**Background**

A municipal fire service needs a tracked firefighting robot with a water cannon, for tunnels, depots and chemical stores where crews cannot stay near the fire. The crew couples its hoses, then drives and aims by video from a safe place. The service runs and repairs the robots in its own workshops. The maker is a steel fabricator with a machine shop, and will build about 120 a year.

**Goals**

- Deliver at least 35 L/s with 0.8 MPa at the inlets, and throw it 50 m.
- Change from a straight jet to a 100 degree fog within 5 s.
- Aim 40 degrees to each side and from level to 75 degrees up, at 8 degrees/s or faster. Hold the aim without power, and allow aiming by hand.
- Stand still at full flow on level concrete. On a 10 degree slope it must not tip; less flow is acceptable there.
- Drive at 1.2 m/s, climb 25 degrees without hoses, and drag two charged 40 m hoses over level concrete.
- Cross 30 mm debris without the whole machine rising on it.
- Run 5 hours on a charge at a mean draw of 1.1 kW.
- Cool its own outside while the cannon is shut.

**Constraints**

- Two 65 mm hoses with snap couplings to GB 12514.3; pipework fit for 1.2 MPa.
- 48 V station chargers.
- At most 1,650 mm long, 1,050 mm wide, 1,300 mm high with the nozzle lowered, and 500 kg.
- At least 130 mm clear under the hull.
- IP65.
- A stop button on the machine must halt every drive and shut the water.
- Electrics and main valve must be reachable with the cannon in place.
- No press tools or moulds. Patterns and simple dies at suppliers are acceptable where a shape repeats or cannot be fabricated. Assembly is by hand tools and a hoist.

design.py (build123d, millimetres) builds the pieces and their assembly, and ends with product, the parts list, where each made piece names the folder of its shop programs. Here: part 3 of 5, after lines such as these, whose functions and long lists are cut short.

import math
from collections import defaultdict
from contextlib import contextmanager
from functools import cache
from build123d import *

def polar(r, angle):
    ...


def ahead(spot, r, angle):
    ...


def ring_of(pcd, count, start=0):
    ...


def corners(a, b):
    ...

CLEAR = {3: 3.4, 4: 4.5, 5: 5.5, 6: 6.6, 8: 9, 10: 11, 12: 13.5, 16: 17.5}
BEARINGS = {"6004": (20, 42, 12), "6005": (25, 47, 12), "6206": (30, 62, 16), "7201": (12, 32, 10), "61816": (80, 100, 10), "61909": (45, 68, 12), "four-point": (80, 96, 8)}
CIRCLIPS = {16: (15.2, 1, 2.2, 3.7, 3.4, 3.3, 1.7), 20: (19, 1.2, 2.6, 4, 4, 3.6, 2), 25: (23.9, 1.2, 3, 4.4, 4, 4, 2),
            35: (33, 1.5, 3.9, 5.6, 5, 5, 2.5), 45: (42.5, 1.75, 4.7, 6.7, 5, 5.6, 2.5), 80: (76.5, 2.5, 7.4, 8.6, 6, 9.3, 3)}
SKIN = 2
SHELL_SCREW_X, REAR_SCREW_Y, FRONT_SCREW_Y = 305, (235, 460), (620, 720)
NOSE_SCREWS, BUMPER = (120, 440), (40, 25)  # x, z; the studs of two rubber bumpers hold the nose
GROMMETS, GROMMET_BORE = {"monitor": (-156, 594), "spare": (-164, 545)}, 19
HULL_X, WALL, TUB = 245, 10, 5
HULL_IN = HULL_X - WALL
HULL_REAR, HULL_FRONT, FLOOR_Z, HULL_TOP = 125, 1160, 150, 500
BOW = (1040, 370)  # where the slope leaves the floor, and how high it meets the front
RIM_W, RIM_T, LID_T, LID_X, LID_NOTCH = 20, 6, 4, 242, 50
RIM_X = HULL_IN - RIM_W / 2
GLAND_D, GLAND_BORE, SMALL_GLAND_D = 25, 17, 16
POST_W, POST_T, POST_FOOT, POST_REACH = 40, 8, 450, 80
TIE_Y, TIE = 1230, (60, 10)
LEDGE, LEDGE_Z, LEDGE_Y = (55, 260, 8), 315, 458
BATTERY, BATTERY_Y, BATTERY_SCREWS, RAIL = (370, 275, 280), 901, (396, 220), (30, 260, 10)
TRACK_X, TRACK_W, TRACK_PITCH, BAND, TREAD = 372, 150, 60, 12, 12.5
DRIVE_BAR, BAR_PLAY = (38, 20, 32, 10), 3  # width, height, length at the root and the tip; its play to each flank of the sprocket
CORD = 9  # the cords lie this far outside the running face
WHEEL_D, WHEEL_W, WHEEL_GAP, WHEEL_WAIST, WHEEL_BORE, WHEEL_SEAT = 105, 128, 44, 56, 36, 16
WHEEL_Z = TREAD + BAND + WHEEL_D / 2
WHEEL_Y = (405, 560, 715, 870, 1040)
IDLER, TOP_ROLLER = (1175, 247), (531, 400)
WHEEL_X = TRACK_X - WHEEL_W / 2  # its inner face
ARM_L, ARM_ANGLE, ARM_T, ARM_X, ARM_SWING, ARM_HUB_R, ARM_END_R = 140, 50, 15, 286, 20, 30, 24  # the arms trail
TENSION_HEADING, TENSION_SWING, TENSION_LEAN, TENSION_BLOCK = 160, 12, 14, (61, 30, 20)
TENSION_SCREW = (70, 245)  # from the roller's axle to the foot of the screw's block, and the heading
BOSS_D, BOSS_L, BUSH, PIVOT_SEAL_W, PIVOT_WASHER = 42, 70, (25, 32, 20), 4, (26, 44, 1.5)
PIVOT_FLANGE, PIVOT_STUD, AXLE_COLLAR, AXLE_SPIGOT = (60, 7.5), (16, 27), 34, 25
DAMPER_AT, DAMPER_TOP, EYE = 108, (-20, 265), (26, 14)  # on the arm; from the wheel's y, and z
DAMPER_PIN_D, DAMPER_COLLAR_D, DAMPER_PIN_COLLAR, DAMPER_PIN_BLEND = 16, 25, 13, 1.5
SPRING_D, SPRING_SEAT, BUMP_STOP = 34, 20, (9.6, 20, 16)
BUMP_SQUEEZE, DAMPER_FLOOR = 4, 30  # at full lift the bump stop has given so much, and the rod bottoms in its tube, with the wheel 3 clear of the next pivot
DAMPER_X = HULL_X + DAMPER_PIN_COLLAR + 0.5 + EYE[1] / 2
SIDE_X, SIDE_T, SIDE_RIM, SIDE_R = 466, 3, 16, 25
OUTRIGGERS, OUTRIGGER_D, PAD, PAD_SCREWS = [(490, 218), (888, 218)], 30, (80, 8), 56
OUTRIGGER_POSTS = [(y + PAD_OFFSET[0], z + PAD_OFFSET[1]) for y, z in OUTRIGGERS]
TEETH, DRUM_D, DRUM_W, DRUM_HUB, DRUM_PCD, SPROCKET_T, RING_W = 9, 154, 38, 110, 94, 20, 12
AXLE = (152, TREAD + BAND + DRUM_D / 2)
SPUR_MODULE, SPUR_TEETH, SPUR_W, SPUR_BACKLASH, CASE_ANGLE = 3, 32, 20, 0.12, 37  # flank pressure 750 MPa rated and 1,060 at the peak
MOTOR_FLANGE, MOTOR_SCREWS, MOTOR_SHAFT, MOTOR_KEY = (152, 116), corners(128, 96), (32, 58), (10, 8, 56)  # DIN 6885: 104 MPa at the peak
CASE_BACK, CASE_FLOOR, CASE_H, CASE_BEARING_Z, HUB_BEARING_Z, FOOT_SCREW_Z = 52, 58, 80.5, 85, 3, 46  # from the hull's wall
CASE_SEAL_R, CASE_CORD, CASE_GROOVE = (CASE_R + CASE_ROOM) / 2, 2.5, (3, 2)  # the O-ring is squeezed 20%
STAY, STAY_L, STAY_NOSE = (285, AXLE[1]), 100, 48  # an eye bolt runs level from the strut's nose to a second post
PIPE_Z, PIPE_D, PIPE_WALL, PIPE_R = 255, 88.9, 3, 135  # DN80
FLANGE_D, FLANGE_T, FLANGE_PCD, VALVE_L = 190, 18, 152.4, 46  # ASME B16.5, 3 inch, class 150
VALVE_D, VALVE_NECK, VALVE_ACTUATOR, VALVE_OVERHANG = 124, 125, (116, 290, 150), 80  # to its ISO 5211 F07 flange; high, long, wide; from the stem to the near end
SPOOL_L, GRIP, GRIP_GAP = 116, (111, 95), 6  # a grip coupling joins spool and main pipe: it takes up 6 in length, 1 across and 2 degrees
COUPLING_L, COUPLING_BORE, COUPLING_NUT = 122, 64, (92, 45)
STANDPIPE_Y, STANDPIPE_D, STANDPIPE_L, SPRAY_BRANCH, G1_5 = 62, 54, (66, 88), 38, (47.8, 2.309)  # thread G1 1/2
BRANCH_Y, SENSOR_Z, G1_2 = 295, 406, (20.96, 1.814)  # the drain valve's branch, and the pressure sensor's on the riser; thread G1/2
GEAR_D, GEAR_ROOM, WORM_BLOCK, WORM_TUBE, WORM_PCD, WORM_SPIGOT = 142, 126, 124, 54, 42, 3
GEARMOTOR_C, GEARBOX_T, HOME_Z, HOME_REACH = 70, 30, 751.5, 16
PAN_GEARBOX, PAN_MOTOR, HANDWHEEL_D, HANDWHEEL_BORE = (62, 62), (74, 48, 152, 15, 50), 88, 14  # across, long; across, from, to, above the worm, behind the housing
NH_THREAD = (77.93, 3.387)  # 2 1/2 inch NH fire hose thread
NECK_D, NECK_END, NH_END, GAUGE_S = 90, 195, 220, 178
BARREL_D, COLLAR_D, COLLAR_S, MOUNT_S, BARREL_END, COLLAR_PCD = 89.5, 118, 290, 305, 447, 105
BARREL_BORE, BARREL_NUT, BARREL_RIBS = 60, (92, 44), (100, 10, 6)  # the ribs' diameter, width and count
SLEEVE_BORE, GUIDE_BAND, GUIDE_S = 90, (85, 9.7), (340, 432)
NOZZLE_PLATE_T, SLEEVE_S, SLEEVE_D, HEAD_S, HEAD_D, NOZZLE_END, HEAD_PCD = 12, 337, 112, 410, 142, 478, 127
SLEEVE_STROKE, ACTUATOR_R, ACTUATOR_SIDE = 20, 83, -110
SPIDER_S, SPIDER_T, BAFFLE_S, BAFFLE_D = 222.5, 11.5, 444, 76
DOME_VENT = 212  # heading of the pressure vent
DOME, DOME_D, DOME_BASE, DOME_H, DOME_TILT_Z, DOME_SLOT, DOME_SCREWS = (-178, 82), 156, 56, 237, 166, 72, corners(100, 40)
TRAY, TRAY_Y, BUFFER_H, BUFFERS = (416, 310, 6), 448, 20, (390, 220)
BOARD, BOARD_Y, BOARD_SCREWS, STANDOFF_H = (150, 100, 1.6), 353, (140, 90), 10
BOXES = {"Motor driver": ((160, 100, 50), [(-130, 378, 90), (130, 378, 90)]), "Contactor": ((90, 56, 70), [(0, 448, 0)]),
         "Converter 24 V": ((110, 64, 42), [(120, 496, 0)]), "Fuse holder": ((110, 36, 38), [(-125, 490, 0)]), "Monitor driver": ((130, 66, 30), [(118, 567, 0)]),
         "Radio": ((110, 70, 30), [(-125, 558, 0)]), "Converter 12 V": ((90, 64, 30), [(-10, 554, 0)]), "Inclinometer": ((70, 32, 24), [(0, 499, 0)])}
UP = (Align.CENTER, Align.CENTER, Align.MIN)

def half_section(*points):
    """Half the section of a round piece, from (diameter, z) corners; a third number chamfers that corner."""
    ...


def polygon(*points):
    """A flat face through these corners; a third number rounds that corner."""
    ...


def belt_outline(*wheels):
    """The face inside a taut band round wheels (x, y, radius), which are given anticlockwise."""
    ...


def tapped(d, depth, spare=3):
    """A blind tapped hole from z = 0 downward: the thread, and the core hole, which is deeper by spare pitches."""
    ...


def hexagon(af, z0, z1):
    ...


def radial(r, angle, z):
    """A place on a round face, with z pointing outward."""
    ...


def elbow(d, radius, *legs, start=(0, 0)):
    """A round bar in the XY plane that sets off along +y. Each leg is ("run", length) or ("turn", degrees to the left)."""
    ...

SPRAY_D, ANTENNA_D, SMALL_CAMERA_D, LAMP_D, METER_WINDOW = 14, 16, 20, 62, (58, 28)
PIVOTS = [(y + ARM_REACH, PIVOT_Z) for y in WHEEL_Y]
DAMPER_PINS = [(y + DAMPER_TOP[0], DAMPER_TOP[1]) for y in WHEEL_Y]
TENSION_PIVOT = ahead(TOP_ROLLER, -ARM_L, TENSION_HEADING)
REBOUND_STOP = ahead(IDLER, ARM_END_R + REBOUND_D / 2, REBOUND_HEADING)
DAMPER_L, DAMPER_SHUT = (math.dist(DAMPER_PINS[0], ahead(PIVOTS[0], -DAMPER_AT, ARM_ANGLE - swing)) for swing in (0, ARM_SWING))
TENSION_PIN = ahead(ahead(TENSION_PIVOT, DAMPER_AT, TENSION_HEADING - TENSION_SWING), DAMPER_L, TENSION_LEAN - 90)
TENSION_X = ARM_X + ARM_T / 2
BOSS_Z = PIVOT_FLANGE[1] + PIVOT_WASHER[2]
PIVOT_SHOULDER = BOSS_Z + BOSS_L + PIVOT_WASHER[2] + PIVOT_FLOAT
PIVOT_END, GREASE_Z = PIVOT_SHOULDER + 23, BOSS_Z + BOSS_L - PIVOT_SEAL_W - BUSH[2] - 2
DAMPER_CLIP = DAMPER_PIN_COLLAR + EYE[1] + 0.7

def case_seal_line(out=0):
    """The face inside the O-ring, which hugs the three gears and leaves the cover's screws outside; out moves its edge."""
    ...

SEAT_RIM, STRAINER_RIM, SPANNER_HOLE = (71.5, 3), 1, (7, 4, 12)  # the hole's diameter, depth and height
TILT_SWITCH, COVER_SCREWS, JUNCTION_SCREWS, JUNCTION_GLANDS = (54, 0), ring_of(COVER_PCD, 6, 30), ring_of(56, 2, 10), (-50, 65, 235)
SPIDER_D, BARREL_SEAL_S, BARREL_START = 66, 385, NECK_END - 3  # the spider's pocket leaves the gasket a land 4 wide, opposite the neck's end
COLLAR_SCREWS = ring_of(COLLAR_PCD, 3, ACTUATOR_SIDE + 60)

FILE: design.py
def barrel_section():
    (nut, length), seat, (root, band) = BARREL_NUT, SPIDER_S + SPIDER_T, GUIDE_BAND
    grooves = [corner for s, width in ((GUIDE_S[0], band), (BARREL_SEAL_S - 2, 4), (GUIDE_S[1], band)) for corner in ((BARREL_D, s), (root, s), (root, s + width), (BARREL_D, s + width))]
    return half_section((NH_THREAD[0], NECK_END + 4), (79, NECK_END + 3.5), (79, BARREL_START, 1), (BARREL_RIBS[0], BARREL_START, 3), (BARREL_RIBS[0], BARREL_START + length - 6),
                        (nut, BARREL_START + length), (82, BARREL_START + length + 8), (82, COLLAR_S - 22), (92, COLLAR_S - 12), (92, COLLAR_S), (COLLAR_D, COLLAR_S, 1.5), (COLLAR_D, MOUNT_S),
                        (BARREL_D, MOUNT_S), *grooves, (BARREL_D, BARREL_END, 1.5), (82, BARREL_END), (BARREL_BORE, BARREL_END - 7), (BARREL_BORE, seat),
                        (SPIDER_D + 0.3, seat), (SPIDER_D + 0.3, SPIDER_S), (79, SPIDER_S), (79, SPIDER_S - 5), (NH_THREAD[0], SPIDER_S - 5))


def barrel_ribs():
    """The outline of the barrel's nut, with the ribs that a hand or a spanner grips."""
    d, width, count = BARREL_RIBS
    with BuildSketch() as ribs:
        Circle(BARREL_NUT[0] / 2)
        with PolarLocations(0, count):
            add(polygon((0, -width), (d / 2 - 6, -width), (d / 2 + 2, -width / 3), (d / 2 + 2, width / 3), (d / 2 - 6, width), (0, width)))
        fillet(ribs.vertices().filter_by(lambda v: math.hypot(v.X, v.Y) < d / 2), 7)
    return ribs.sketch


def make_nozzle_barrel():
    with BuildPart() as part:
        revolve(barrel_section(), Axis.Z)
        with BuildSketch(Plane.XY.offset(BARREL_START)):
            Circle(COLLAR_D / 2)
            add(barrel_ribs(), mode=Mode.SUBTRACT)
        extrude(amount=BARREL_NUT[1] + 1, mode=Mode.SUBTRACT)
        with Locations([(x, y, COLLAR_S) for x, y in COLLAR_SCREWS]):
            Cylinder(CLEAR[5] / 2, MOUNT_S - COLLAR_S, align=UP, mode=Mode.SUBTRACT)
    return part.part


def make_baffle_spider():  # it holds the baffle against 3.3 kN
    with BuildPart() as part:
        with BuildSketch() as star:
            Circle(10)
            with PolarLocations(0, 3):
                Rectangle(SPIDER_D, 9, align=(Align.MIN, Align.CENTER))
            fillet(star.vertices().sort_by_distance((0, 0, 0))[:6], 3)
            Circle(SPIDER_D / 2, mode=Mode.INTERSECT)
            Circle(CLEAR[8] / 2, mode=Mode.SUBTRACT)
        extrude(amount=SPIDER_T)
    return part.part


def make_baffle_stem():
    length = BAFFLE_S - 12 - SPIDER_S - SPIDER_T
    with BuildPart() as part:
        revolve(half_section((0, 0), (16, 0, 0.5), (16, length, 0.5), (0, length)), Axis.Z)
        with Locations(Rot(180, 0, 0), Pos(0, 0, length)):
            add(tapped(8, 18), mode=Mode.SUBTRACT)
    return part.part


def make_baffle():  # it leaves a ring 4.1 wide, of 1,020 square mm: 40 L/s at 0.8 MPa, in a cone of 120 degrees
    with BuildPart() as part:
        revolve(half_section((CLEAR[8], -12), (18, -12), (40, 0), (BAFFLE_D, 6), (BAFFLE_D, 12, 0.5), (CLEAR[8], 12)), Axis.Z)
    return part.part


HEAD_HOLES = [radial(HEAD_D / 2, angle, 436) for angle in (0, 180)]  # for a pin spanner


def make_pattern_sleeve():
    """Forward, its bore gathers the cone into a jet; drawn back, it lets it spread as fog."""
    bore = SLEEVE_BORE
    with BuildPart() as part:
        revolve(half_section((bore, SLEEVE_S, 1.5), (SLEEVE_D - 8, SLEEVE_S, 1), (SLEEVE_D - 8, SLEEVE_S + 22), (SLEEVE_D, SLEEVE_S + 26), (SLEEVE_D, HEAD_S), (HEAD_D, HEAD_S), (HEAD_D, NOZZLE_END, 3),
                             (HEAD_D - 14, NOZZLE_END), (bore, BARREL_END + SLEEVE_STROKE)), Axis.Z)
        with Locations([Location((x, y, HEAD_S), (180, 0, 0)) for x, y in ring_of(HEAD_PCD, 3, ACTUATOR_SIDE + 60)]):
            add(tapped(5, 12), mode=Mode.SUBTRACT)
        with Locations(HEAD_HOLES):
            Cylinder(SPANNER_HOLE[0] / 2, 2 * SPANNER_HOLE[1], mode=Mode.SUBTRACT)
    return part.part


def lugged_ring(d, bore, lug, eye, pcd, screw):
    """A ring of the nozzle with the actuator's lug on +x."""
    with BuildSketch() as ring:
        add(belt_outline((0, 0, d / 2), (ACTUATOR_R, 0, lug)))
        Circle(bore / 2, mode=Mode.SUBTRACT)
        with Locations((ACTUATOR_R, 0)):
            Circle(eye / 2, mode=Mode.SUBTRACT)
        with Locations(ring_of(pcd, 3, 60)):
            Circle(screw / 2, mode=Mode.SUBTRACT)
    return ring.sketch


def make_actuator_mount():
    with BuildPart() as part:
        with BuildSketch():
            add(lugged_ring(COLLAR_D + 6, BARREL_D + 0.4, 22, 20, COLLAR_PCD, 5))
            with PolarLocations(COLLAR_D / 2 + 2, 5, 60, 300):
                RectangleRounded(8, 14, 2)  # ribs
        extrude(amount=NOZZLE_PLATE_T)
    return part.part


def make_sleeve_ring():
    with BuildPart() as part:
        extrude(lugged_ring(HEAD_D + 6, SLEEVE_D + 0.4, 14, CLEAR[6], HEAD_PCD, CLEAR[5]), NOZZLE_PLATE_T)
    return part.part


# ---------------------------------------------------------------- bought parts

def make_turned(*points):
    with BuildPart() as part:
        revolve(half_section(*points), Axis.Z)
    return part.part


def make_ring(bore, outside, height):
    return make_turned((bore, 0), (outside, 0), (outside, height), (bore, height))


def make_screw(size):
    kind, thread = size.split(" M")
    d, length = map(int, thread.split("x"))
    with BuildPart() as part:
        revolve(half_section((0, 0), (0, -length), (d, -length, 0.1 * d), (d, 0)), Axis.Z)
        if kind == "ISO4017":
            af, h = {6: (10, 4), 8: (13, 5.3), 10: (16, 6.4), 12: (18, 7.5), 16: (24, 10)}[d]
            add(hexagon(af, 0, h))
        elif kind == "ISO4762":
            head = {4: 7, 5: 8.5, 6: 10, 8: 13, 10: 16}[d]
            revolve(half_section((0, 0), (head, 0), (head, d, 0.1 * d), (0, d)), Axis.Z)
            add(hexagon({4: 3, 5: 4, 6: 5, 8: 6, 10: 8}[d], 0.45 * d, d), mode=Mode.SUBTRACT)
        elif kind == "ISO10642":
            revolve(half_section((0, 0), (2.24 * d, 0), (d, -0.62 * d), (0, -0.62 * d)), Axis.Z)
            add(hexagon(0.6 * d, -0.36 * d, 0), mode=Mode.SUBTRACT)
        else:
            head, h, key = {3: (5.7, 1.65, 2), 4: (7.6, 2.2, 2.5), 5: (9.5, 2.75, 3), 6: (10.5, 3.3, 4), 8: (14, 4.4, 5)}[d]
            revolve(half_section((0, 0), (head, 0), (head, 0.15 * h), (0.85 * head, 0.55 * h), (0.5 * head, h), (0, h)), Axis.Z)
            add(hexagon(key, 0.35 * h, h), mode=Mode.SUBTRACT)
    return part.part


def make_nut(d, af, h):
    with BuildPart() as part:
        add(hexagon(af, 0, h))
        Hole(d / 2)
    return part.part


def make_lock_nut():
    with BuildPart() as part:
        add(hexagon(16, 0, 8.4))
        revolve(half_section((0, 8.4), (15, 8.4), (15, 11.4, 1.1), (0, 11.4)), Axis.Z)
        Hole(10 / 2)
    return part.part


def make_eye_bolt():
    """The eye lies on the origin, across x; the shank points to -z."""
    with BuildPart() as part:
        revolve(half_section((0, -8), (0, -STAY_L), (10, -STAY_L, 1), (10, -8)), Axis.Z)
        Cylinder(20 / 2, 12, rotation=(0, 90, 0))
        Cylinder(10.1 / 2, 12, rotation=(0, 90, 0), mode=Mode.SUBTRACT)
    return part.part


def raceway(d, w):
    """Corners of the groove in which the balls run, and so hold the two rings together."""
    return (d, 0.3 * w), (d - 2, 0.4 * w), (d - 2, 0.6 * w), (d, 0.7 * w)


def make_inner_ring(size):
    d, outside, w = BEARINGS[size]
    land = d + 0.32 * (outside - d)
    return make_turned((d, 0, 0.3), (land, 0), *raceway(land, w), (land, w), (d, w, 0.3))


def make_outer_ring(size):
    d, outside, w = BEARINGS[size]
    balls, lip = d + 0.32 * (outside - d) + 0.4, outside - 0.22 * (outside - d)
    return make_turned((lip, 0), (outside, 0, 0.3), (outside, w, 0.3), (lip, w), (lip, w - 0.4), (balls, w - 0.4), *reversed(raceway(balls, w)), (balls, 0.4), (lip, 0.4))


def make_circlip(d):
    groove, t, width, lug, wide, gap, hole = CIRCLIPS[d]
    r, side = groove / 2, (gap + wide) / 2
    with BuildPart() as part:
        with BuildSketch():
            with Locations((0, 0.2 * width)):
                Circle(r + 0.8 * width)
            with Locations((-side, -0.6 * r), (side, -0.6 * r)):
                Rectangle(wide, r + lug, align=(Align.CENTER, Align.MAX))
            Circle(r + lug, mode=Mode.INTERSECT)
            Circle(r, mode=Mode.SUBTRACT)
            Rectangle(gap, r + 2 * lug, align=(Align.CENTER, Align.MAX), mode=Mode.SUBTRACT)
            with Locations([(s * side, -math.sqrt((r + lug - hole) ** 2 - side ** 2)) for s in (-1, 1)]):
                Circle(hole / 2, mode=Mode.SUBTRACT)
        extrude(amount=t)
    return part.part


def make_bore_circlip():
    with BuildPart() as part:
        with BuildSketch():
            Circle(65 / 2)
            with Locations((0, -1)):
                Circle(65 / 2 - 4.5, mode=Mode.SUBTRACT)
            Rectangle(8, 65, align=(Align.CENTER, Align.MAX), mode=Mode.SUBTRACT)
        extrude(amount=2)
    return part.part


def make_spiral_ring():
    """It has no lugs, so it bears on the inner ring of a slim bearing alone."""
    groove, t = CIRCLIPS[80][:2]
    with BuildPart() as part:
        add(make_ring(groove, 86, t))
        Box(4, 86, t, align=(Align.CENTER, Align.MAX, Align.MIN), mode=Mode.SUBTRACT)
    return part.part


NEEDLE_BEARING_BORE = 20  # shaft diameter, inside the needles
NEEDLE_BEARING_OD = 26  # outside diameter, once pressed in
NEEDLE_BEARING_L = 20  # width
NEEDLE_BEARING_NEEDLE = 2  # needle diameter
NEEDLE_BEARING_N = 26  # needles
NEEDLE_BEARING_WALL = 1.0  # cup wall


def make_needle_bearing_cup():
    with BuildPart() as cup:
        Cylinder(NEEDLE_BEARING_OD / 2, NEEDLE_BEARING_L)
        fillet(cup.edges().filter_by(GeomType.CIRCLE), 0.8 * NEEDLE_BEARING_WALL)  # drawn and rolled over
        Cylinder(NEEDLE_BEARING_OD / 2 - NEEDLE_BEARING_WALL, NEEDLE_BEARING_L - 2 * NEEDLE_BEARING_WALL, mode=Mode.SUBTRACT)
        Cylinder(NEEDLE_BEARING_BORE / 2 + 0.2 * NEEDLE_BEARING_NEEDLE, NEEDLE_BEARING_L, mode=Mode.SUBTRACT)  # the lips keep the cage in
    return Pos(0, 0, NEEDLE_BEARING_L / 2) * cup.part


def make_needle_bearing_needles():
    middle, room = (NEEDLE_BEARING_BORE + NEEDLE_BEARING_NEEDLE) / 2, NEEDLE_BEARING_L - 2 * NEEDLE_BEARING_WALL
    with BuildPart() as needles:
        Cylinder(middle + 0.25 * NEEDLE_BEARING_NEEDLE, room - 0.2)  # the cage
        Cylinder(middle - 0.2 * NEEDLE_BEARING_NEEDLE, room, mode=Mode.SUBTRACT)
        with PolarLocations(middle, NEEDLE_BEARING_N):
            Cylinder(NEEDLE_BEARING_NEEDLE / 2 - 0.01, room - 0.4 * NEEDLE_BEARING_NEEDLE - 0.6)
    return Pos(0, 0, NEEDLE_BEARING_L / 2) * needles.part


def make_pin(d, length):
    return make_turned((0, 0), (d, 0, 0.8), (d, length, 0.5), (0, length))


GREASE_NIPPLE_D = 6  # thread, major diameter
GREASE_NIPPLE_DEEP = 5.5  # length of the thread
GREASE_NIPPLE_AF = 7  # hexagon, across flats
GREASE_NIPPLE_BODY = 3  # height of the hexagon
GREASE_NIPPLE_ANGLE = 0  # the head's lean from the thread's axis
GREASE_NIPPLE_Z = 3  # height at which the head's axis leaves the thread's
GREASE_NIPPLE_OUT = 0  # along the head's axis to its foot
GREASE_NIPPLE_HEAD = 6.5  # diameter of the head's bead, which the coupler grips

def make_grease_nipple_nipple():
    lean = math.radians(GREASE_NIPPLE_ANGLE)
    along = (math.sin(lean), 0, math.cos(lean))
    with BuildPart() as nipple:
        Cylinder(GREASE_NIPPLE_D / 2, GREASE_NIPPLE_DEEP, align=(Align.CENTER, Align.CENTER, Align.MAX))
        chamfer(nipple.edges().group_by(Axis.Z)[0], 0.6)
        with BuildSketch():
            RegularPolygon(GREASE_NIPPLE_AF / 2, 6, major_radius=False, rotation=30)  # a flat faces +x
        extrude(amount=GREASE_NIPPLE_BODY)
        with BuildSketch(Plane(origin=(0, 0, GREASE_NIPPLE_Z), x_dir=(along[2], 0, -along[0]), z_dir=(0, -1, 0))):  # half the head
            f = GREASE_NIPPLE_OUT
            Polygon((0, 0), (3, 0), (3, f), (2.45, f + 1.4), (2.45, f + 2.8), (GREASE_NIPPLE_HEAD / 2, f + 3.8), (GREASE_NIPPLE_HEAD / 2, f + 4.9), (1.6, f + 7.5), (0, f + 7.5), align=None)
        revolve(axis=Axis((0, 0, GREASE_NIPPLE_Z), along))
        with Locations(Plane(origin=(0, 0, GREASE_NIPPLE_Z), x_dir=(along[2], 0, -along[0]), z_dir=along).offset(GREASE_NIPPLE_OUT + 7.5)):
            Cylinder(1, 1, mode=Mode.SUBTRACT)
            with Locations((0, 0, -0.9)):
                Sphere(0.9)  # the ball that closes it
        with Locations((0, 0, -GREASE_NIPPLE_DEEP)):
            Cylinder(1.25, GREASE_NIPPLE_DEEP + GREASE_NIPPLE_Z, align=(Align.CENTER, Align.CENTER, Align.MIN), mode=Mode.SUBTRACT)
    return nipple.part


def make_bush():
    bore, outside, length = BUSH
    outside += 0.04  # s6, as sold
    return make_turned((bore, 0, 0.5), (outside, 0, 0.5), (outside, length, 0.5), (bore, length, 0.5))


def make_guide_band():
    root, groove = GUIDE_BAND
    with BuildPart() as part:
        add(make_ring(root, SLEEVE_BORE - 0.06, groove - 0.2))
        Box(3, SLEEVE_BORE, groove, align=(Align.CENTER, Align.MAX, Align.MIN), mode=Mode.SUBTRACT)
    return part.part


def make_key(width, height, length):
    with BuildPart() as part:
        with BuildSketch():
            SlotOverall(length, width)
        extrude(amount=height)
    return part.part


def make_o_ring(bore, cord=3):
    with BuildPart() as part:
        Torus((bore + cord) / 2, cord / 2)
    return part.part


def make_case_seal():  # its groove is 772 long, and stretches it 1.3%
    line = case_seal_line().outer_wire()
    with BuildPart() as part:
        with BuildSketch(Plane(line @ 0, x_dir=(0, 0, 1), z_dir=line % 0)):
            Circle(CASE_CORD / 2)
        sweep(path=line)
    return part.part


TRACK_WHEELS = [(*AXLE, DRUM_D / 2), (WHEEL_Y[-1], WHEEL_Z, WHEEL_D / 2), (*IDLER, WHEEL_D / 2), (*TOP_ROLLER, WHEEL_D / 2)]


def track_line(out):
    return belt_outline(*[(y, z, r + out) for y, z, r in TRACK_WHEELS])


LUG_START = 9  # from the foot of the sprocket to the first lug


def make_track():
    cords = track_line(CORD).outer_wire()
    links, start = round(cords.length / TRACK_PITCH), cords.param_at_point((AXLE[0] + LUG_START, TREAD + BAND - CORD))
    forward = math.copysign(1, cords.tangent_at(start).X)
    spots = []
    for k in range(2 * links):
        u = (start + forward * k / 2 / links) % 1
        out = (cords.tangent_at(u) * forward).cross(Vector(0, 0, 1))
        spots.append(Plane(cords.position_at(u) + out * (BAND - CORD), x_dir=(0, 0, 1), z_dir=out))
    with BuildPart() as bar:
        for z, grow in ((-5, 5), (TREAD, 0)):
            with BuildSketch(Plane.XY.offset(z)):
                Rectangle(TRACK_W - 6 + grow, 8 + 2 * grow)
                Rectangle(22 + grow, 22 + 2 * grow)
        loft()
    with BuildPart() as stud:
        for z, grow in ((-5, 8), (TREAD, 0)):
            with BuildSketch(Plane.XY.offset(z)):
                Rectangle(12 + grow, 19 + grow)
        loft()
    with BuildPart() as core:  # the sprocket pushes this bar, which also guides the wheels
        width, height, root, tip = DRIVE_BAR
        with BuildSketch(Plane.YZ):
            add(polygon((-root / 2, 2 - BAND), (-tip / 2, -BAND - height), (tip / 2, -BAND - height), (root / 2, 2 - BAND)))
        extrude(amount=width / 2, both=True)
    with BuildPart() as part:
        extrude(track_line(BAND) - track_line(0), TRACK_W / 2, both=True)
        add([spot * shape for spot in spots[::2] for shape in (bar.part, core.part)]
            + [spot * Location((s * 55, 0, 0), s * 20) * stud.part for spot in spots[1::2] for s in (-1, 1)])
    return part.part


def damper_eye():
    bore, (d, width) = DAMPER_PIN_D + 0.1, EYE
    return Plane.YZ * Solid.revolve(half_section((bore, -width / 2, 1.2), (d, -width / 2), (d, width / 2), (bore, width / 2, 1.2)), 360, Axis.Z)


def make_damper_body():
    tube = DAMPER_SHUT - SPRING_SEAT - BUMP_STOP[2] + BUMP_SQUEEZE
    with BuildPart() as part:
        revolve(half_section((0, 10), (13, 10), (13, SPRING_SEAT - 6), (SPRING_D, SPRING_SEAT - 6, 1), (SPRING_D, SPRING_SEAT), (22, SPRING_SEAT), (22, tube, 1), (10.1, tube),
                             (10.1, DAMPER_FLOOR), (0, DAMPER_FLOOR)), Axis.Z)
        add(damper_eye())
    return part.part


def make_damper_rod():
    tip = DAMPER_SHUT - DAMPER_FLOOR
    with BuildPart() as part:
        revolve(half_section((0, 10), (13, 10), (13, SPRING_SEAT - 6), (SPRING_D, SPRING_SEAT - 6, 1), (SPRING_D, SPRING_SEAT), (10, SPRING_SEAT), (10, tip), (0, tip)), Axis.Z)
        add(damper_eye())
    return part.part


MOTOR_AXIS, MOTOR_PLUGS = -74, (320, -127)  # from the flange


def make_gearmotor():
    """The flange lies on z = 0, the shaft points to +z and the motor to +x."""
    pilot = BEARINGS["61909"][1] - 0.06
    with BuildPart() as part:
        with BuildSketch():
            RectangleRounded(*MOTOR_FLANGE, 8)
            with Locations(MOTOR_SCREWS):
                Circle(10 / 2, mode=Mode.SUBTRACT)
        extrude(amount=-12)
        revolve(half_section((60, 0), (pilot, 0), (pilot, WALL + HUB_BEARING_Z - 0.3, 0.5), (60, WALL + HUB_BEARING_Z - 0.3)), Axis.Z)
        with Locations((0, 0, -65)):
            Box(112, 112, 106)
        with BuildSketch(Plane.YZ.offset(56)):
            with Locations((0, MOTOR_AXIS)):
                Circle(40)
        extrude(amount=60)  # planetary stage
        with BuildSketch(Plane.YZ.offset(116)) as frame:
            with Locations((0, MOTOR_AXIS)):
                Rectangle(110, 110)
            chamfer(frame.vertices(), 14)
        extrude(amount=170)  # motor
        with BuildSketch(Plane.YZ.offset(286)):
            with Locations((0, MOTOR_AXIS)):
                Circle(48)
        extrude(amount=62)  # brake and encoder
        with Locations((MOTOR_PLUGS[0], 0, MOTOR_PLUGS[1])):
            Box(44, 64, 30, align=UP)
        with Locations((0, 0, -60)):
            Cylinder(MOTOR_SHAFT[0] / 2 + 0.05, 60, align=UP, mode=Mode.SUBTRACT)
            Cylinder(MOTOR_SHAFT[0] / 2 + 4.05, 5, align=UP, mode=Mode.SUBTRACT)
    return part.part


def make_gearmotor_shaft():
    d, length = MOTOR_SHAFT
    with BuildPart() as part:
        revolve(half_section((0, -59.9), (d + 8, -59.9), (d + 8, -55.1), (d, -55.1), (d, length, 1.5), (0, length)), Axis.Z)
        with Locations((d / 2 + 3, 0, length / 2)), Locations(Plane.ZY):
            add(make_key(*MOTOR_KEY))
    return part.part


VALVE_GLANDS = [Plane((VALVE_NECK + up, VALVE_OVERHANG, VALVE_L / 2 + 40), z_dir=(0, 1, 0)).location for up in (55, 85)]


def make_butterfly_valve():
    """The flow runs along z, the stem along x. The actuator, of 5 litres and 9.5 kg with its return spring, stands on the stem."""
    high, long, _ = VALVE_ACTUATOR
    with BuildPart() as part:
        with Locations((VALVE_NECK + high / 2, VALVE_OVERHANG - long / 2, VALVE_L / 2)):
            Box(*VALVE_ACTUATOR)
        fillet(part.edges().filter_by(Axis.X), 15)
        with Locations(VALVE_GLANDS):
            Cylinder(9, 20, align=UP)
        Cylinder(VALVE_D / 2, VALVE_L, align=UP)
        with Locations(radial(0, 0, VALVE_L / 2)):
            add(make_turned((0, 0), (36, 0), (36, VALVE_NECK - 12), (90, VALVE_NECK - 12), (90, VALVE_NECK), (0, VALVE_NECK)))
        with BuildSketch(Plane.XY.offset(VALVE_L / 2)):  # four lugs centre it on the bolts
            with PolarLocations(FLANGE_PCD / 2 - 10, 4, 45):
                SlotCenterToCenter(20, 30)
            with Locations(ring_of(FLANGE_PCD, 4, 45)):
                Circle(16.4 / 2, mode=Mode.SUBTRACT)
        extrude(amount=6, both=True)
        Hole(80 / 2)
        with Locations((0, 0, VALVE_L / 2)):
            Cylinder(12.1 / 2, 104, rotation=(0, 90, 0), mode=Mode.SUBTRACT)
    return part.part


def make_butterfly_disc():
    with BuildPart() as part:
        with Locations(Rot(0, 90, 0)):
            Sphere(39.9)
        Box(80, 80, 8, mode=Mode.INTERSECT)
        Cylinder(12 / 2, 103.8, rotation=(0, 90, 0))
    return part.part


def make_grip_coupling():
    """The pipe runs along z; its lock, with two bolts, lies toward +x."""
    d, width = GRIP
    with BuildPart() as part:
        Cylinder(d / 2, width)
        with Locations([(d / 2 + 4, s * 16) for s in (-1, 1)]):
            Cylinder(10, width)
        with Locations([(d / 2 + 5, 0, s * width / 4) for s in (-1, 1)]), Locations(Rot(90, 0, 0)):
            add(make_turned((0, -32), (10, -32), (10, 25), (16, 25), (16, 35, 1), (0, 35)))
        Hole(PIPE_D / 2)
    return part.part


FLAP_HINGE = (27.6, -11.5)


def make_check_seat():
    rim, t = SEAT_RIM
    with BuildPart() as part:
        revolve(half_section((48, -8), (COUPLING_BORE - 0.2, -8), (COUPLING_BORE - 0.2, 0), (rim, 0), (rim, t), (52, t), (48, 0)), Axis.Z)
        with Locations([(FLAP_HINGE[0] + 0.2, s * 8.5, FLAP_HINGE[1] + 1) for s in (-1, 1)]):
            Box(4.8, 3, 7)  # the lugs stand outside the clapper's rim
        with Locations((FLAP_HINGE[0], 0, FLAP_HINGE[1])):
            Cylinder(2.5 / 2, 18, rotation=(90, 0, 0))
    return part.part


def make_check_flap():
    with BuildPart() as part:
        with Locations((0, 0, -11)):
            Cylinder(52 / 2, 3, align=UP)
        with Locations((FLAP_HINGE[0], 0, FLAP_HINGE[1])):
            Cylinder(5.4 / 2, 13.6, rotation=(90, 0, 0))
            Box(14, 13.6, 3, align=(Align.MAX, Align.CENTER, Align.CENTER))
            Cylinder(2.6 / 2, 13.6, rotation=(90, 0, 0), mode=Mode.SUBTRACT)
    return part.part


def make_strainer():
    """A slotted cone that points against the flow."""
    pilot = COUPLING_BORE - 0.2
    with BuildPart() as part:
        revolve(half_section((pilot - 2, 0), (SEAT_RIM[0], 0), (SEAT_RIM[0], STRAINER_RIM), (pilot, STRAINER_RIM), (pilot, 4.5), (24, 72), (0, 72), (0, 71), (22.4, 71), (pilot - 2, 4.5)), Axis.Z)
        for z, count in ((15, 36), (37, 28), (59, 20)):
            with Locations((0, 0, z)), PolarLocations(20, count):
                Box(26, 3, 20, mode=Mode.SUBTRACT)
    return part.part


def make_relief_valve():
    """It stands on its thread; the discharge bend leaves along -x and turns down."""
    thread, bend = STANDPIPE_L[1] - STANDPIPE_L[0], Plane((0, 0, 50), x_dir=(0, 0, 1), z_dir=(0, -1, 0))
    legs = ("run", 150), ("turn", 90), ("run", 22)
    with BuildPart() as part:
        revolve(half_section((0, thread), (62, thread), (62, 80, 3), (44, 80), (44, 165, 3), (24, 165), (24, 185, 2), (0, 185)), Axis.Z)
        add(hexagon(58, 0, thread))
        add(bend * elbow(46, 40, *legs))
        add(bend * elbow(42, 40, *legs), mode=Mode.SUBTRACT)
        Cylinder(G1_5[0] / 2, thread + 2, align=UP, mode=Mode.SUBTRACT)
    return part.part


def make_pressure_sensor():
    with BuildPart() as part:
        add(make_panel_part(G1_2[0], 14, (22, 0), (22, 40, 1), (12, 40), (12, 52)))
        add(hexagon(27, 0, 9))
    return part.part


def make_spray_valve():
    with BuildPart() as part:
        revolve(half_section((0, -14), (G1_2[0], -14, 1), (G1_2[0], 0), (30, 0), (30, 44), (12, 44), (12, 58), (0, 58)), Axis.Z)
        add(hexagon(30, 0, 8))
        with Locations((0, -12, 26)), Locations(Rot(90, 0, 0)):
            Cylinder(14, 20, align=UP)
    return part.part


def make_drain_valve():
    with BuildPart() as part:
        revolve(half_section((0, -14), (G1_2[0], -14, 1), (G1_2[0], 0), (24, 0), (24, 20, 2), (8, 20), (8, 12), (0, 12)), Axis.Z)
        add(hexagon(24, 0, 7))
    return part.part


def make_tilt_gearmotor():
    """Its face lies on z = 0, with the output on the z axis and the motor beside it, toward +x."""
    with BuildPart() as part:
        extrude(belt_outline((0, 0, WORM_TUBE / 2), (GEARMOTOR_C, 0, 40)), -GEARBOX_T)
        fillet(part.faces().sort_by(Axis.Z)[0].edges(), 3)
        extrude(belt_outline((0, 0, WORM_TUBE / 2), (GEARMOTOR_C, 0, 43)), -6)  # the plate between gearbox and motor
        with Locations(Pos(GEARMOTOR_C, 0) * radial(38, -75, -18)):
            Cylinder(4, 5, align=UP)  # its grease plug
        with Locations((GEARMOTOR_C, 0, 0)):
            add(make_turned((0, 0), (78, 0), (78, 8), (74, 8), (74, 112), (78, 112), (78, 122, 3), (16, 122), (16, 128), (0, 128)))
        revolve(half_section((24, 0), (31.9, 0), (31.9, WORM_SPIGOT, 0.3), (24, WORM_SPIGOT)), Axis.Z)
        with Locations((0, 0, -26)):
            Cylinder(18.1 / 2, 26, align=UP, mode=Mode.SUBTRACT)
        with Locations(ring_of(WORM_PCD, 4, 45)):
            Hole(CLEAR[4] / 2)
    return part.part


def make_pan_gearmotor():
    """Its face lies on z = 0; the output goes through it along z, and the motor lies across, toward +x."""
    (tube, length), (d, start, end, above, behind) = PAN_GEARBOX, PAN_MOTOR
    with BuildPart() as part:
        revolve(half_section((0, 0), (0, -length), (tube, -length, 2), (tube, 0, 1)), Axis.Z)
        with Locations((0, -above, -behind)):
            Box(start + 10, 30, 2 * (length - behind) - 4, align=(Align.MIN, Align.CENTER, Align.CENTER))
            add(Solid.revolve(polygon((start, 0), (end, 0), (end, d / 2, 16), (start, d / 2, 3)), 360, Axis.X))
            with Locations(Rot(50, 0, 0) * Pos(end - 28, -d / 2)):
                Cylinder(3, 6, rotation=(90, 0, 0), mode=Mode.SUBTRACT)  # the sunk screw of its cover
        revolve(half_section((24, 0), (31.9, 0), (31.9, WORM_SPIGOT, 0.3), (24, WORM_SPIGOT)), Axis.Z)
        revolve(half_section((0, 0), (18.1, 0), (18.1, -26), (10.1, -26), (10.1, -length), (0, -length)), Axis.Z, mode=Mode.SUBTRACT)
        with Locations([Location((x, y, -length), (180, 0, 0)) for x, y in ring_of(WORM_PCD, 4, 45)]):
            CounterBoreHole(CLEAR[4] / 2, 4, length - GEARBOX_T)
    return part.part


PAN_STUB = PAN_GEARBOX[1] + 1 + HANDWHEEL_BORE


def make_gearmotor_hub(stub=False):
    """It takes the worm's flat; the pan's goes on through its gearbox, to the handwheel."""
    with BuildPart() as part:
        with BuildSketch(Plane.XY.offset(-25.9)):
            Circle(18 / 2)
            Circle(10.05 / 2, mode=Mode.SUBTRACT)
            with Locations((4.03, 0)):
                Rectangle(2, 8, align=(Align.MIN, Align.CENTER))
        extrude(amount=25)
        if stub:
            revolve(half_section((0, -23), (12, -23), (12, -25.9), (10, -25.9), (10, -PAN_STUB, 0.5), (0, -PAN_STUB)), Axis.Z)
            with Locations(Location((0, 0, -PAN_STUB), (180, 0, 0))):
                add(tapped(4, 10), mode=Mode.SUBTRACT)
            with Locations((4, 0, -PAN_STUB)):
                Box(2, 10, HANDWHEEL_BORE + 1, align=(Align.MIN, Align.CENTER, Align.MIN), mode=Mode.SUBTRACT)
    return part.part


def make_handwheel():
    with BuildPart() as part:
        with BuildSketch(Plane.XY.offset(7)) as disc:
            Circle(HANDWHEEL_D / 2)
            with PolarLocations(HANDWHEEL_D / 2 + 4, 12):
                Circle(8, mode=Mode.SUBTRACT)
            fillet(disc.vertices(), 3)
        extrude(amount=14)
        Cylinder(13, 7, align=UP)
        with Locations((0, 0, 21)):
            CounterBoreHole(CLEAR[4] / 2, 4, 4)
        with BuildSketch():
            Circle(10 / 2)
            with Locations((4, 0)):
                Rectangle(2, 8, align=(Align.MIN, Align.CENTER), mode=Mode.SUBTRACT)
        extrude(amount=HANDWHEEL_BORE, mode=Mode.SUBTRACT)
    return part.part


ACTUATOR_NOSE, ROD_L = 56, HEAD_S - NOZZLE_PLATE_T - MOUNT_S


def make_actuator():
    return make_turned((0, -72), (16, -72), (16, -62), (44, -62, 3), (44, 0, 1), (20, 0), (20, ACTUATOR_NOSE, 1), (12.1, ACTUATOR_NOSE), (12.1, -SLEEVE_STROKE + 10), (0, -SLEEVE_STROKE + 10))


def make_actuator_rod():
    with BuildPart() as part:
        revolve(half_section((0, 10), (12, 10), (12, ROD_L), (0, ROD_L)), Axis.Z)
        with Locations((0, 0, ROD_L)):
            add(tapped(6, 14), mode=Mode.SUBTRACT)
    return part.part


def make_gauge():
    with BuildPart() as part:
        revolve(half_section((0, -10), (9.73, -10, 0.8), (9.73, 0), (12, 0), (12, 22), (0, 22)), Axis.Z)
        add(hexagon(14, 0, 8))
        with Locations((0, 0, 36)):
            Cylinder(39 / 2, 26, rotation=(0, 90, 0))
    return part.part


def make_junction_box():
    with BuildPart() as part:
        revolve(half_section((0, 0), (70, 0), (70, 26, 4), (0, 26)), Axis.Z)
        with Locations([Location((0, 0, 13), angle) for angle in JUNCTION_GLANDS]), Locations(Rot(0, 90, 0)):
            add(hexagon(19, 20, 44))
            Cylinder(7, 52, align=UP)  # glands
        with Locations([(x, y, 26) for x, y in JUNCTION_SCREWS]):
            CounterBoreHole(CLEAR[4] / 2, 4, 8)
    return part.part


def make_home_switch():
    inside = HOME_REACH
    with BuildPart() as part:
        revolve(half_section((0, -inside), (12, -inside), (12, 45 - inside), (8, 47 - inside), (8, 55 - inside), (0, 55 - inside)), Axis.Z)
        add(hexagon(17, 0, 4))
    return part.part


VENT_SEAT = Location((0, 0, 26), DOME_VENT) * Plane.YZ.offset(DOME_D / 2 + 0.5).location


def make_dome_base():
    with BuildPart() as part:
        revolve(half_section((0, 0), (DOME_D + 3, 0, 1), (DOME_D + 3, 8), (DOME_D, 9), (DOME_D, DOME_BASE - 5), (DOME_D + 3, DOME_BASE - 4), (DOME_D + 3, DOME_BASE, 1), (100.1, DOME_BASE), (100.1, 30), (0, 30)), Axis.Z)
        with Locations([Location((x, y, 0), (180, 0, 0)) for x, y in DOME_SCREWS]):
            add(tapped(6, 14), mode=Mode.SUBTRACT)
        with Locations(VENT_SEAT), Locations((0, 0, -12)):
            Cylinder(15, 12, align=UP)
            Cylinder(16 / 2, 12, align=UP, mode=Mode.SUBTRACT)
        with Locations((0, 0, 24)), PolarLocations(DOME_D / 2, 1, 285):
            Cylinder(11, 10, rotation=(0, 90, 0))  # capped service socket
    return part.part


def make_dome_vent():
    with BuildPart() as part:
        revolve(half_section((0, -10), (16, -10, 1), (16, 0), (0, 0)), Axis.Z)
        add(hexagon(30, 0, 5))
        with Locations((0, 0, 5)):
            Hole(3, 1.5)
    return part.part


def make_dome_head():
    """z from the top of the base; it looks along +x."""
    top, seam, axis = DOME_H - DOME_BASE, 46, DOME_TILT_Z - DOME_BASE
    with BuildPart() as part:
        with BuildSketch(Plane.XZ):
            with BuildLine():
                Polyline((0, top), (0, 30.1 - DOME_BASE), (50, 30.1 - DOME_BASE), (50, 0.5), (75, 0.5), (73.5, seam - 1), (72, seam), (73.3, seam + 1), (71, axis))
                ThreePointArc((71, axis), (53, axis + 51), (0, top))
            make_face()
        revolve(axis=Axis.Z)
        with Locations((0, 0, axis)):
            Cylinder(63, DOME_SLOT, rotation=(90, 0, 0), mode=Mode.SUBTRACT)
            with Locations((-26, 0, -52)):
                Box(120, DOME_SLOT, 140, align=(Align.MIN, Align.CENTER, Align.MIN), mode=Mode.SUBTRACT)
            Cylinder(20.1 / 2, DOME_SLOT + 24, rotation=(90, 0, 0), mode=Mode.SUBTRACT)
        with Locations([Plane((i * x, s * y, axis + z), z_dir=(0, s, 0)) for x, y, z in ((18, 42, 44), (46, 47, 6), (46, 49, -32)) for i in (-1, 1) for s in (-1, 1)]):
            Cylinder(4, 30, align=UP, mode=Mode.SUBTRACT)  # screw pockets of the cheeks
    return part.part


def make_dome_ball():
    with BuildPart() as part:
        Cylinder(62, DOME_SLOT - 2, rotation=(90, 0, 0))
        chamfer(part.edges().filter_by(GeomType.CIRCLE), 4)
        with Locations(Rot(0, 90, 0)):
            Cylinder(33, 70, align=UP)
            with Locations((0, 0, 67)):
                Cylinder(29, 3, align=UP, mode=Mode.SUBTRACT)
        Cylinder(20 / 2, DOME_SLOT + 23.8, rotation=(90, 0, 0))
    return part.part


def make_panel_part(thread, behind, *front):
    """A part for one round hole: its threaded body behind z = 0, and the (diameter, z) outline of what stands in front."""
    return make_turned((0, -behind), (thread, -behind, 0.5), (thread, 0), *front, (0, front[-1][1]))


def make_spray_head():
    with BuildPart() as part:
        add(make_panel_part(SPRAY_D, 22, (28, 0), (28, 2), (12, 2), (12, 16), (15, 16), (15, 20, 1.5)))
        add(hexagon(19, 2, 10))
        Hole(2.5 / 2)
    return part.part


def make_gland(d, bore):
    with BuildPart() as part:
        revolve(half_section((0, -10), (d, -10, 0.5), (d, 0), (d + 1, 0), (d + 1, 24, 3), (0, 24)), Axis.Z)
        add(hexagon(d + 4, 0, 6))
        add(hexagon(d + 4, 10, 19))
        Hole(bore / 2)
    return part.part


SOCKET_BACK, PLUG_END = 16, 54


def make_lead_plug():
    """It is screwed on a bulkhead socket, whose flange lies on z = 0."""
    return make_turned((24, 5), (31, 5, 1), (31, 22, 1), (26, 22), (26, 44), (18, PLUG_END), (0, PLUG_END), (0, 16), (24, 16))


def make_leak_sensor():
    with BuildPart() as part:
        Box(25, 40, 12, align=UP)
    return part.part


def make_grommet():
    return make_turned((GROMMET_BORE, -SKIN - 2), (31, -SKIN - 2, 0.8), (31, -SKIN), (GLAND_D, -SKIN), (GLAND_D, 0), (31, 0), (31, 2, 0.8), (GROMMET_BORE, 2))


def make_meter():
    with BuildPart() as part:
        Box(METER_WINDOW[0] + 5, METER_WINDOW[1] + 5, 2, align=UP)
        with Locations((0, 0, -7)):
            Box(METER_WINDOW[0] - 0.6, METER_WINDOW[1] - 0.6, 14)
        with Locations([(s * (METER_WINDOW[0] / 2 - 1), 0, -SKIN) for s in (-1, 1)]), Locations(Rot(90, 0, 0)):
            add(Solid.extrude(Pos(0, 0, -6) * polygon((-1.8, 0), (0, -7), (1.8, 0)), (0, 0, 12)))  # its two catches
    return part.part


BATTERY_POSTS = (100, -100, 140)  # plus, minus and the charging plug


def make_battery():
    with BuildPart() as part:
        Box(*BATTERY, align=UP)
        fillet(part.edges().filter_by(Axis.Z), 8)
        Box(BATTERY_SCREWS[0] + 24, BATTERY_SCREWS[1] + 40, 4, align=UP)
        with Locations(corners(*BATTERY_SCREWS)):
            Hole(CLEAR[8] / 2)
        with Locations([(x, -60, BATTERY[2]) for x in BATTERY_POSTS]):
            Cylinder(12, 14, align=UP)
        with Locations([Location((s * 60, 0, BATTERY[2] + 15), (0, 90, 0)) for s in (-1, 1)]):
            Torus(17.5, 5)  # lifting eyes
    return part.part


def make_box(name):
    length, width, height = BOXES[name][0]
    with BuildPart() as part:
        Box(length, width, 4, align=UP)
        Box(length - 24, width, height - 8, align=UP)
        Box(length - 40, width - 16, height, align=UP)  # the cover over its terminals
        with Locations(ring_of(length - 12, 2)):
            Hole(CLEAR[4] / 2)
    return part.part


def make_buffer():
    with BuildPart() as part:
        add(make_panel_part(6, 10, (20, 0), (20, BUFFER_H)))
        with Locations((0, 0, BUFFER_H)):
            Hole(6 / 2, 8)
    return part.part


def make_standoff():
    with BuildPart() as part:
        add(hexagon(5.5, 0, STANDOFF_H))
        with Locations((0, 0, -6)):
            Cylinder(3 / 2, 6, align=UP)
        with Locations((0, 0, STANDOFF_H)):
            Hole(3 / 2, 6)
    return part.part


# ---------------------------------------------------------------- where each copy sits, and how it gets there

PLACES, BODIES, JOINS, ORDER = defaultdict(list), defaultdict(list, hull=[]), [], []
JOINTS, STOPS, LOOPS, COUPLES, SPRINGS, BENDS, DRIVES = [], [], [], [], [], [], []
BENCH = [ORDER]  # the lists of steps that are open; a group is built aside, on a list of its own
SIDES = {"left": -1, "right": 1}
HERE, FLIP = Location(), Rot(180, 0, 0)
X, Y, Z = Vector(1, 0, 0), Vector(0, 1, 0), Vector(0, 0, 1)


def frame(origin, x, z):
    return Plane(origin, x_dir=x, z_dir=z).location


def outboard(s, x, y, z, angle=0):
    """A place on side s, with z pointing away from the hull and x forward, raised by angle."""
    return frame((s * x, y, z), (0, *polar(1, angle)), (s, 0, 0))


def upright(x):
    """The place of a plate that is drawn in y and z."""
    return frame((x, 0, 0), Y, X)


def on(place, z):
    return place * Pos(0, 0, z)


def axis(place, way=Z):
    return (place * Pos(way)).position - place.position


def fit(piece, place, body="hull", **joins):
    """Gives a copy of the piece its place and body, and its joins: weld=other copy or copies."""
    PLACES[piece].append(place)
    copy = f"{piece}-{len(PLACES[piece])}"
    BODIES[body].append(copy)
    JOINS.extend([copy, other, how] for how, others in joins.items() for other in ([others] if isinstance(others, str) else others))
    return copy


def put(copies, *moves, **words):
    """A step of the order; the moves lead from the copies' place outward."""
    way = {"path": moves} if len(moves) > 1 else {"from": moves[0].normalized(), "travel": moves[0].length} if moves else {}
    BENCH[-1].append({"put": [copies] if isinstance(copies, str) else copies, **way, **words})
    return copies


def slide(piece, place, travel, body="hull", away=(), **joins):
    """Fits a copy that comes along its own z; away are the moves that bring it there."""
    return put(fit(piece, place, body, **joins), axis(place) * travel, *away)


def screws(piece, place, spots=((0, 0),), body="hull", away=()):
    return put([fit(piece, place * Pos(*spot), body) for spot in spots], axis(place) * (int(piece.rpartition("x")[2]) + 2), *away)


def bearing(size, place, travel, inner, outer, seat=(), shaft=()):
    """inner and outer name the bodies of its rings, which are pressed on the shaft and into the seat."""
    return put([fit(f"Bearing {size} inner ring", place, inner, press=shaft), fit(f"Bearing {size} outer ring", place, outer, press=seat)], axis(place) * travel)


def from_inside(s, spot):
    """The way to a place on the inner face of the hull's wall: from above, or from under the bow."""
    return [-X * s * 70, Z * 350] if spot[0] < BOW[0] else [-Z * 30]


def sink_key(piece, shaft, d, z, body, *away, depth=4):
    put(fit(piece, shaft * frame((d / 2 - depth, 0, z), Z, X), body), axis(shaft, X) * (depth + 0.5), *away)


def on_washers(piece, washer, place, spots, body):
    put([fit(washer, place * Pos(*spot), body) for spot in spots], axis(place) * 10)
    screws(piece, on(place, 1.6), spots, body)


def panel_mount(piece, place, nut, wall=SKIN):
    copy = slide(piece, place, 70)
    slide(f"Panel nut {nut}", on(place, -wall) * FLIP, 60)
    return copy


@contextmanager
def group(name):
    BENCH.append([])
    yield "@" + name
    ORDER.append({"group": name, "steps": BENCH.pop()})


def joint(name, parent, body, place, way=Z, kind="hinge", **words):
    JOINTS.append({"name": name, "type": kind, "on": parent, "moves": body, "at": place.position, "axis": axis(place, way), **words})


def drive(name, fixed, moving, rated, peak, speed, **words):
    DRIVES.append({"joint": name, "by": [fixed, moving], "rated": rated, "peak": peak, "speed": speed, **words})


def weld_hull():
    """Gives the tub, and the damper pins and the rebound stop on each wall."""
    tub, pins, posts = put(fit("Hull tub", HERE)), {}, {}
    walls = {s: put(fit("Hull wall", upright(s * (HULL_X - WALL / 2) - WALL / 2), weld=tub), X * s * 50) for s in (-1, 1)}
    both = list(walls.values())
    put(fit("Front rim", Pos(0, 0, HULL_TOP - RIM_T), weld=[tub, *both]), Z * 20)
    put(fit("Tow bar", Pos(0, TIE_Y - TIE[0] / 2 - 5, IDLER[1] - 35), weld=both), Y * 90)
    put(fit("Nose bracket", Pos(0, HULL_FRONT, NOSE_SCREWS[1]), weld=tub), Y * 60)
    for s, wall in walls.items():
        turn = Rot(0, 0, 90 - 90 * s)
        put(fit("Battery rail", Pos(s * BATTERY_SCREWS[0] / 2, BATTERY_Y, FLOOR_Z + TUB), weld=tub), -X * s * 30, Z * 360)
        put(fit("Tray ledge", Pos(s * HULL_IN, LEDGE_Y, LEDGE_Z) * turn, weld=wall), Z * 200)
        put(fit("Rim strip", Pos(s * RIM_X, 0, HULL_TOP - RIM_T), weld=wall), Z * 20)
        put([fit("Shell post", Pos(s * HULL_X, y, POST_FOOT) * turn, weld=wall) for y in REAR_SCREW_Y + FRONT_SCREW_Y], Z * 70)
        put(fit("Tension block", Pos(s * HULL_X, *ahead(TOP_ROLLER, *TENSION_SCREW)) * Rot(TENSION_SCREW[1] + 90, 0, 0) * turn, weld=wall), X * s * 40)
        posts[s] = slide("Rebound stop", outboard(s, HULL_X, *REBOUND_STOP), 20, weld=wall)
        pins[s] = put([fit("Damper pin", outboard(s, HULL_X, *spot), weld=wall) for spot in (*DAMPER_PINS, TENSION_PIN)], X * s * 40)
        for spot, foot in zip(OUTRIGGERS, OUTRIGGER_POSTS):
            post = slide("Outrigger", outboard(s, HULL_X, *foot), 240, weld=wall)
            put(fit("Outrigger pad", upright(s * (SIDE_X - PAD[1] / 2) - PAD[1] / 2) * Pos(*spot), weld=post), X * s * 20)
    return tub, pins, posts


def build_wheel(name, s, y, z, carrier, axle):
    """A wheel on two bearings; gives its copy."""
    place = outboard(s, WHEEL_X, y, z)
    with group(name) as unit:
        wheel = put(fit("Wheel", place, name))
        bearing("6004", on(place, WHEEL_SEAT) * FLIP, 30, carrier, name, wheel)
        bearing("6004", on(place, WHEEL_W - WHEEL_SEAT), 30, carrier, name, wheel)
    put(unit, X * s * 170)
    slide("Circlip 20", on(place, WHEEL_W - WHEEL_SEAT + 12), 40, carrier, snap=axle)
    joint(name, carrier, name, Pos(place.position), -X)
    return wheel


def build_arm(names, s, centre, heading, swing, anchor, hanger, spring, away, piece="Swing arm"):
    """An arm on its sealed pivot, with the spring and damper that stand between it and the pin at anchor; gives its axles, and its plate."""
    arm, damper, rod = names
    pivot, plate, upper = outboard(s, HULL_X, *centre), outboard(s, ARM_X, *centre, heading), Vector(s * DAMPER_X, *anchor)
    span, swung = (Vector(s * DAMPER_X, *ahead(centre, DAMPER_AT, heading - turn)) - upper for turn in (0, swing))
    top, foot, sleeve = frame(upper, X, span), frame(upper + span, X, -span), on(pivot, BOSS_Z)
    spots = [ahead(centre, ARM_L, heading)] + [IDLER] * (piece == "Front arm")
    bottoms = swung.length < span.length  # a tensioner's damper only lengthens, and needs no bump stop
    slide("Pivot pin", pivot, 70)
    slide("Nut M16", outboard(s, HULL_IN, *centre) * FLIP, 20, away=from_inside(s, centre))
    slide("Pivot washer", on(pivot, PIVOT_FLANGE[1]), 100)
    with group(damper) as strut:
        body = put(fit("Damper body", top, damper))
        coil = slide(spring, on(top, SPRING_SEAT), 130)
        with group(rod) as piston:
            stem = put(fit("Damper rod", foot, rod))
            if bottoms:
                BENDS.append([slide("Bump stop", on(foot, SPRING_SEAT), 85, rod, press=stem), body])
        put(piston, span.normalized() * 130)
    with group(arm) as unit:
        lever = put(fit(piece, plate if s > 0 else on(plate, ARM_T) * FLIP, arm))
        boss = slide("Arm boss", sleeve, 60, arm, weld=lever)
        axles = [slide("Wheel axle", outboard(s, ARM_X + ARM_T, *spot), 30, arm, weld=lever) for spot in spots]
        pin = plate * Pos(DAMPER_AT, 0) * FLIP
        stud = slide("Damper pin", pin, 40, arm, weld=lever)
        for mouth in (on(sleeve, BOSS_L), sleeve * FLIP):
            slide("Pivot bush", on(mouth, -PIVOT_SEAL_W - BUSH[2]), 30, arm, press=boss)
            slide("Pivot seal", on(mouth, -PIVOT_SEAL_W), 10, arm, press=boss)
        put(strut, -X * s * 40)
        slide("Circlip 16", on(pin, DAMPER_CLIP), 20, arm, snap=stud)
    put(unit, X * s * 100, away)
    slide("Pivot washer", on(sleeve, BOSS_L), 30)
    slide("Washer M16", on(pivot, PIVOT_SHOULDER), 30)
    slide("Nut M16", on(pivot, PIVOT_SHOULDER + 6), 20)
    slide("Grease nipple", on(pivot, PIVOT_END), 10)
    slide("Circlip 16", outboard(s, HULL_X + DAMPER_CLIP, *anchor), 60, snap=hanger)
    joint(arm, "hull", arm, Pos(pivot.position), -X, range=[0, swing])  # the damper tops out on a stop inside it
    joint(damper, "hull", damper, Pos(upper), -X, range=[0, round(span.get_angle(swung), 1)])
    joint(rod, damper, rod, foot, kind="slide", range=sorted([0, span.length - swung.length]))
    LOOPS.append({"between": [rod, arm], "at": foot.position, "axis": X})
    if bottoms:
        STOPS.append({"joint": arm, "at": swing, "between": [stem, body]})
    SPRINGS.append({"copy": coil, "from": [damper, on(top, SPRING_SEAT).position], "to": [rod, on(foot, SPRING_SEAT).position]})
    return axles, lever


def build_suspension(side, s, hangers, post):
    """The five road wheels and the idler; gives their copies by joint."""
    wheels = {}
    for k, y in enumerate(WHEEL_Y):
        *names, wheel = (f"{side} {part} {k + 1}" for part in ("arm", "damper", "damper rod", "wheel"))
        piece, spring = ("Front arm", "Front spring") if y == WHEEL_Y[-1] else ("Swing arm", "Suspension spring")
        axles, lever = build_arm(names, s, PIVOTS[k], 180 + ARM_ANGLE, ARM_SWING, DAMPER_PINS[k], hangers[k], spring, -Z * 300, piece)
        wheels[wheel] = build_wheel(wheel, s, y, WHEEL_Z, names[0], axles[0])
    wheels[f"{side} idler"] = build_wheel(f"{side} idler", s, *IDLER, names[0], axles[1])
    STOPS.append({"joint": names[0], "at": 0, "between": [lever, post]})
    return wheels


def build_tensioner(side, s, hanger):
    """The top roller's sprung arm; gives its axle. The screw is run up to the arm once the spring has tensioned the track, and locked."""
    names, line = [f"{side} tensioner {part}" for part in ("arm", "damper", "damper rod")], frame((s * TENSION_X, *TOP_ROLLER), X, (0, *polar(1, TENSION_SCREW[1])))
    slide("Nut M12", on(line, TENSION_SCREW[0]), 15, away=[X * s * 200])
    screw = slide("Hex bolt M12x90", on(line, ARM_END_R + 90), 60, away=[X * s * 40, Z * 200])
    (axle,), lever = build_arm(names, s, TENSION_PIVOT, TENSION_HEADING, TENSION_SWING, TENSION_PIN, hanger, "Tensioner spring", X * s * 140)
    STOPS.append({"joint": names[0], "at": 0, "between": [lever, screw]})
    return axle


SHAFT_ANGLE = math.degrees(LUG_START / (DRUM_D / 2 + CORD)) - 90
IDLER_ANGLE = 2 * CASE_ANGLE - SHAFT_ANGLE + 180 / SPUR_TEETH
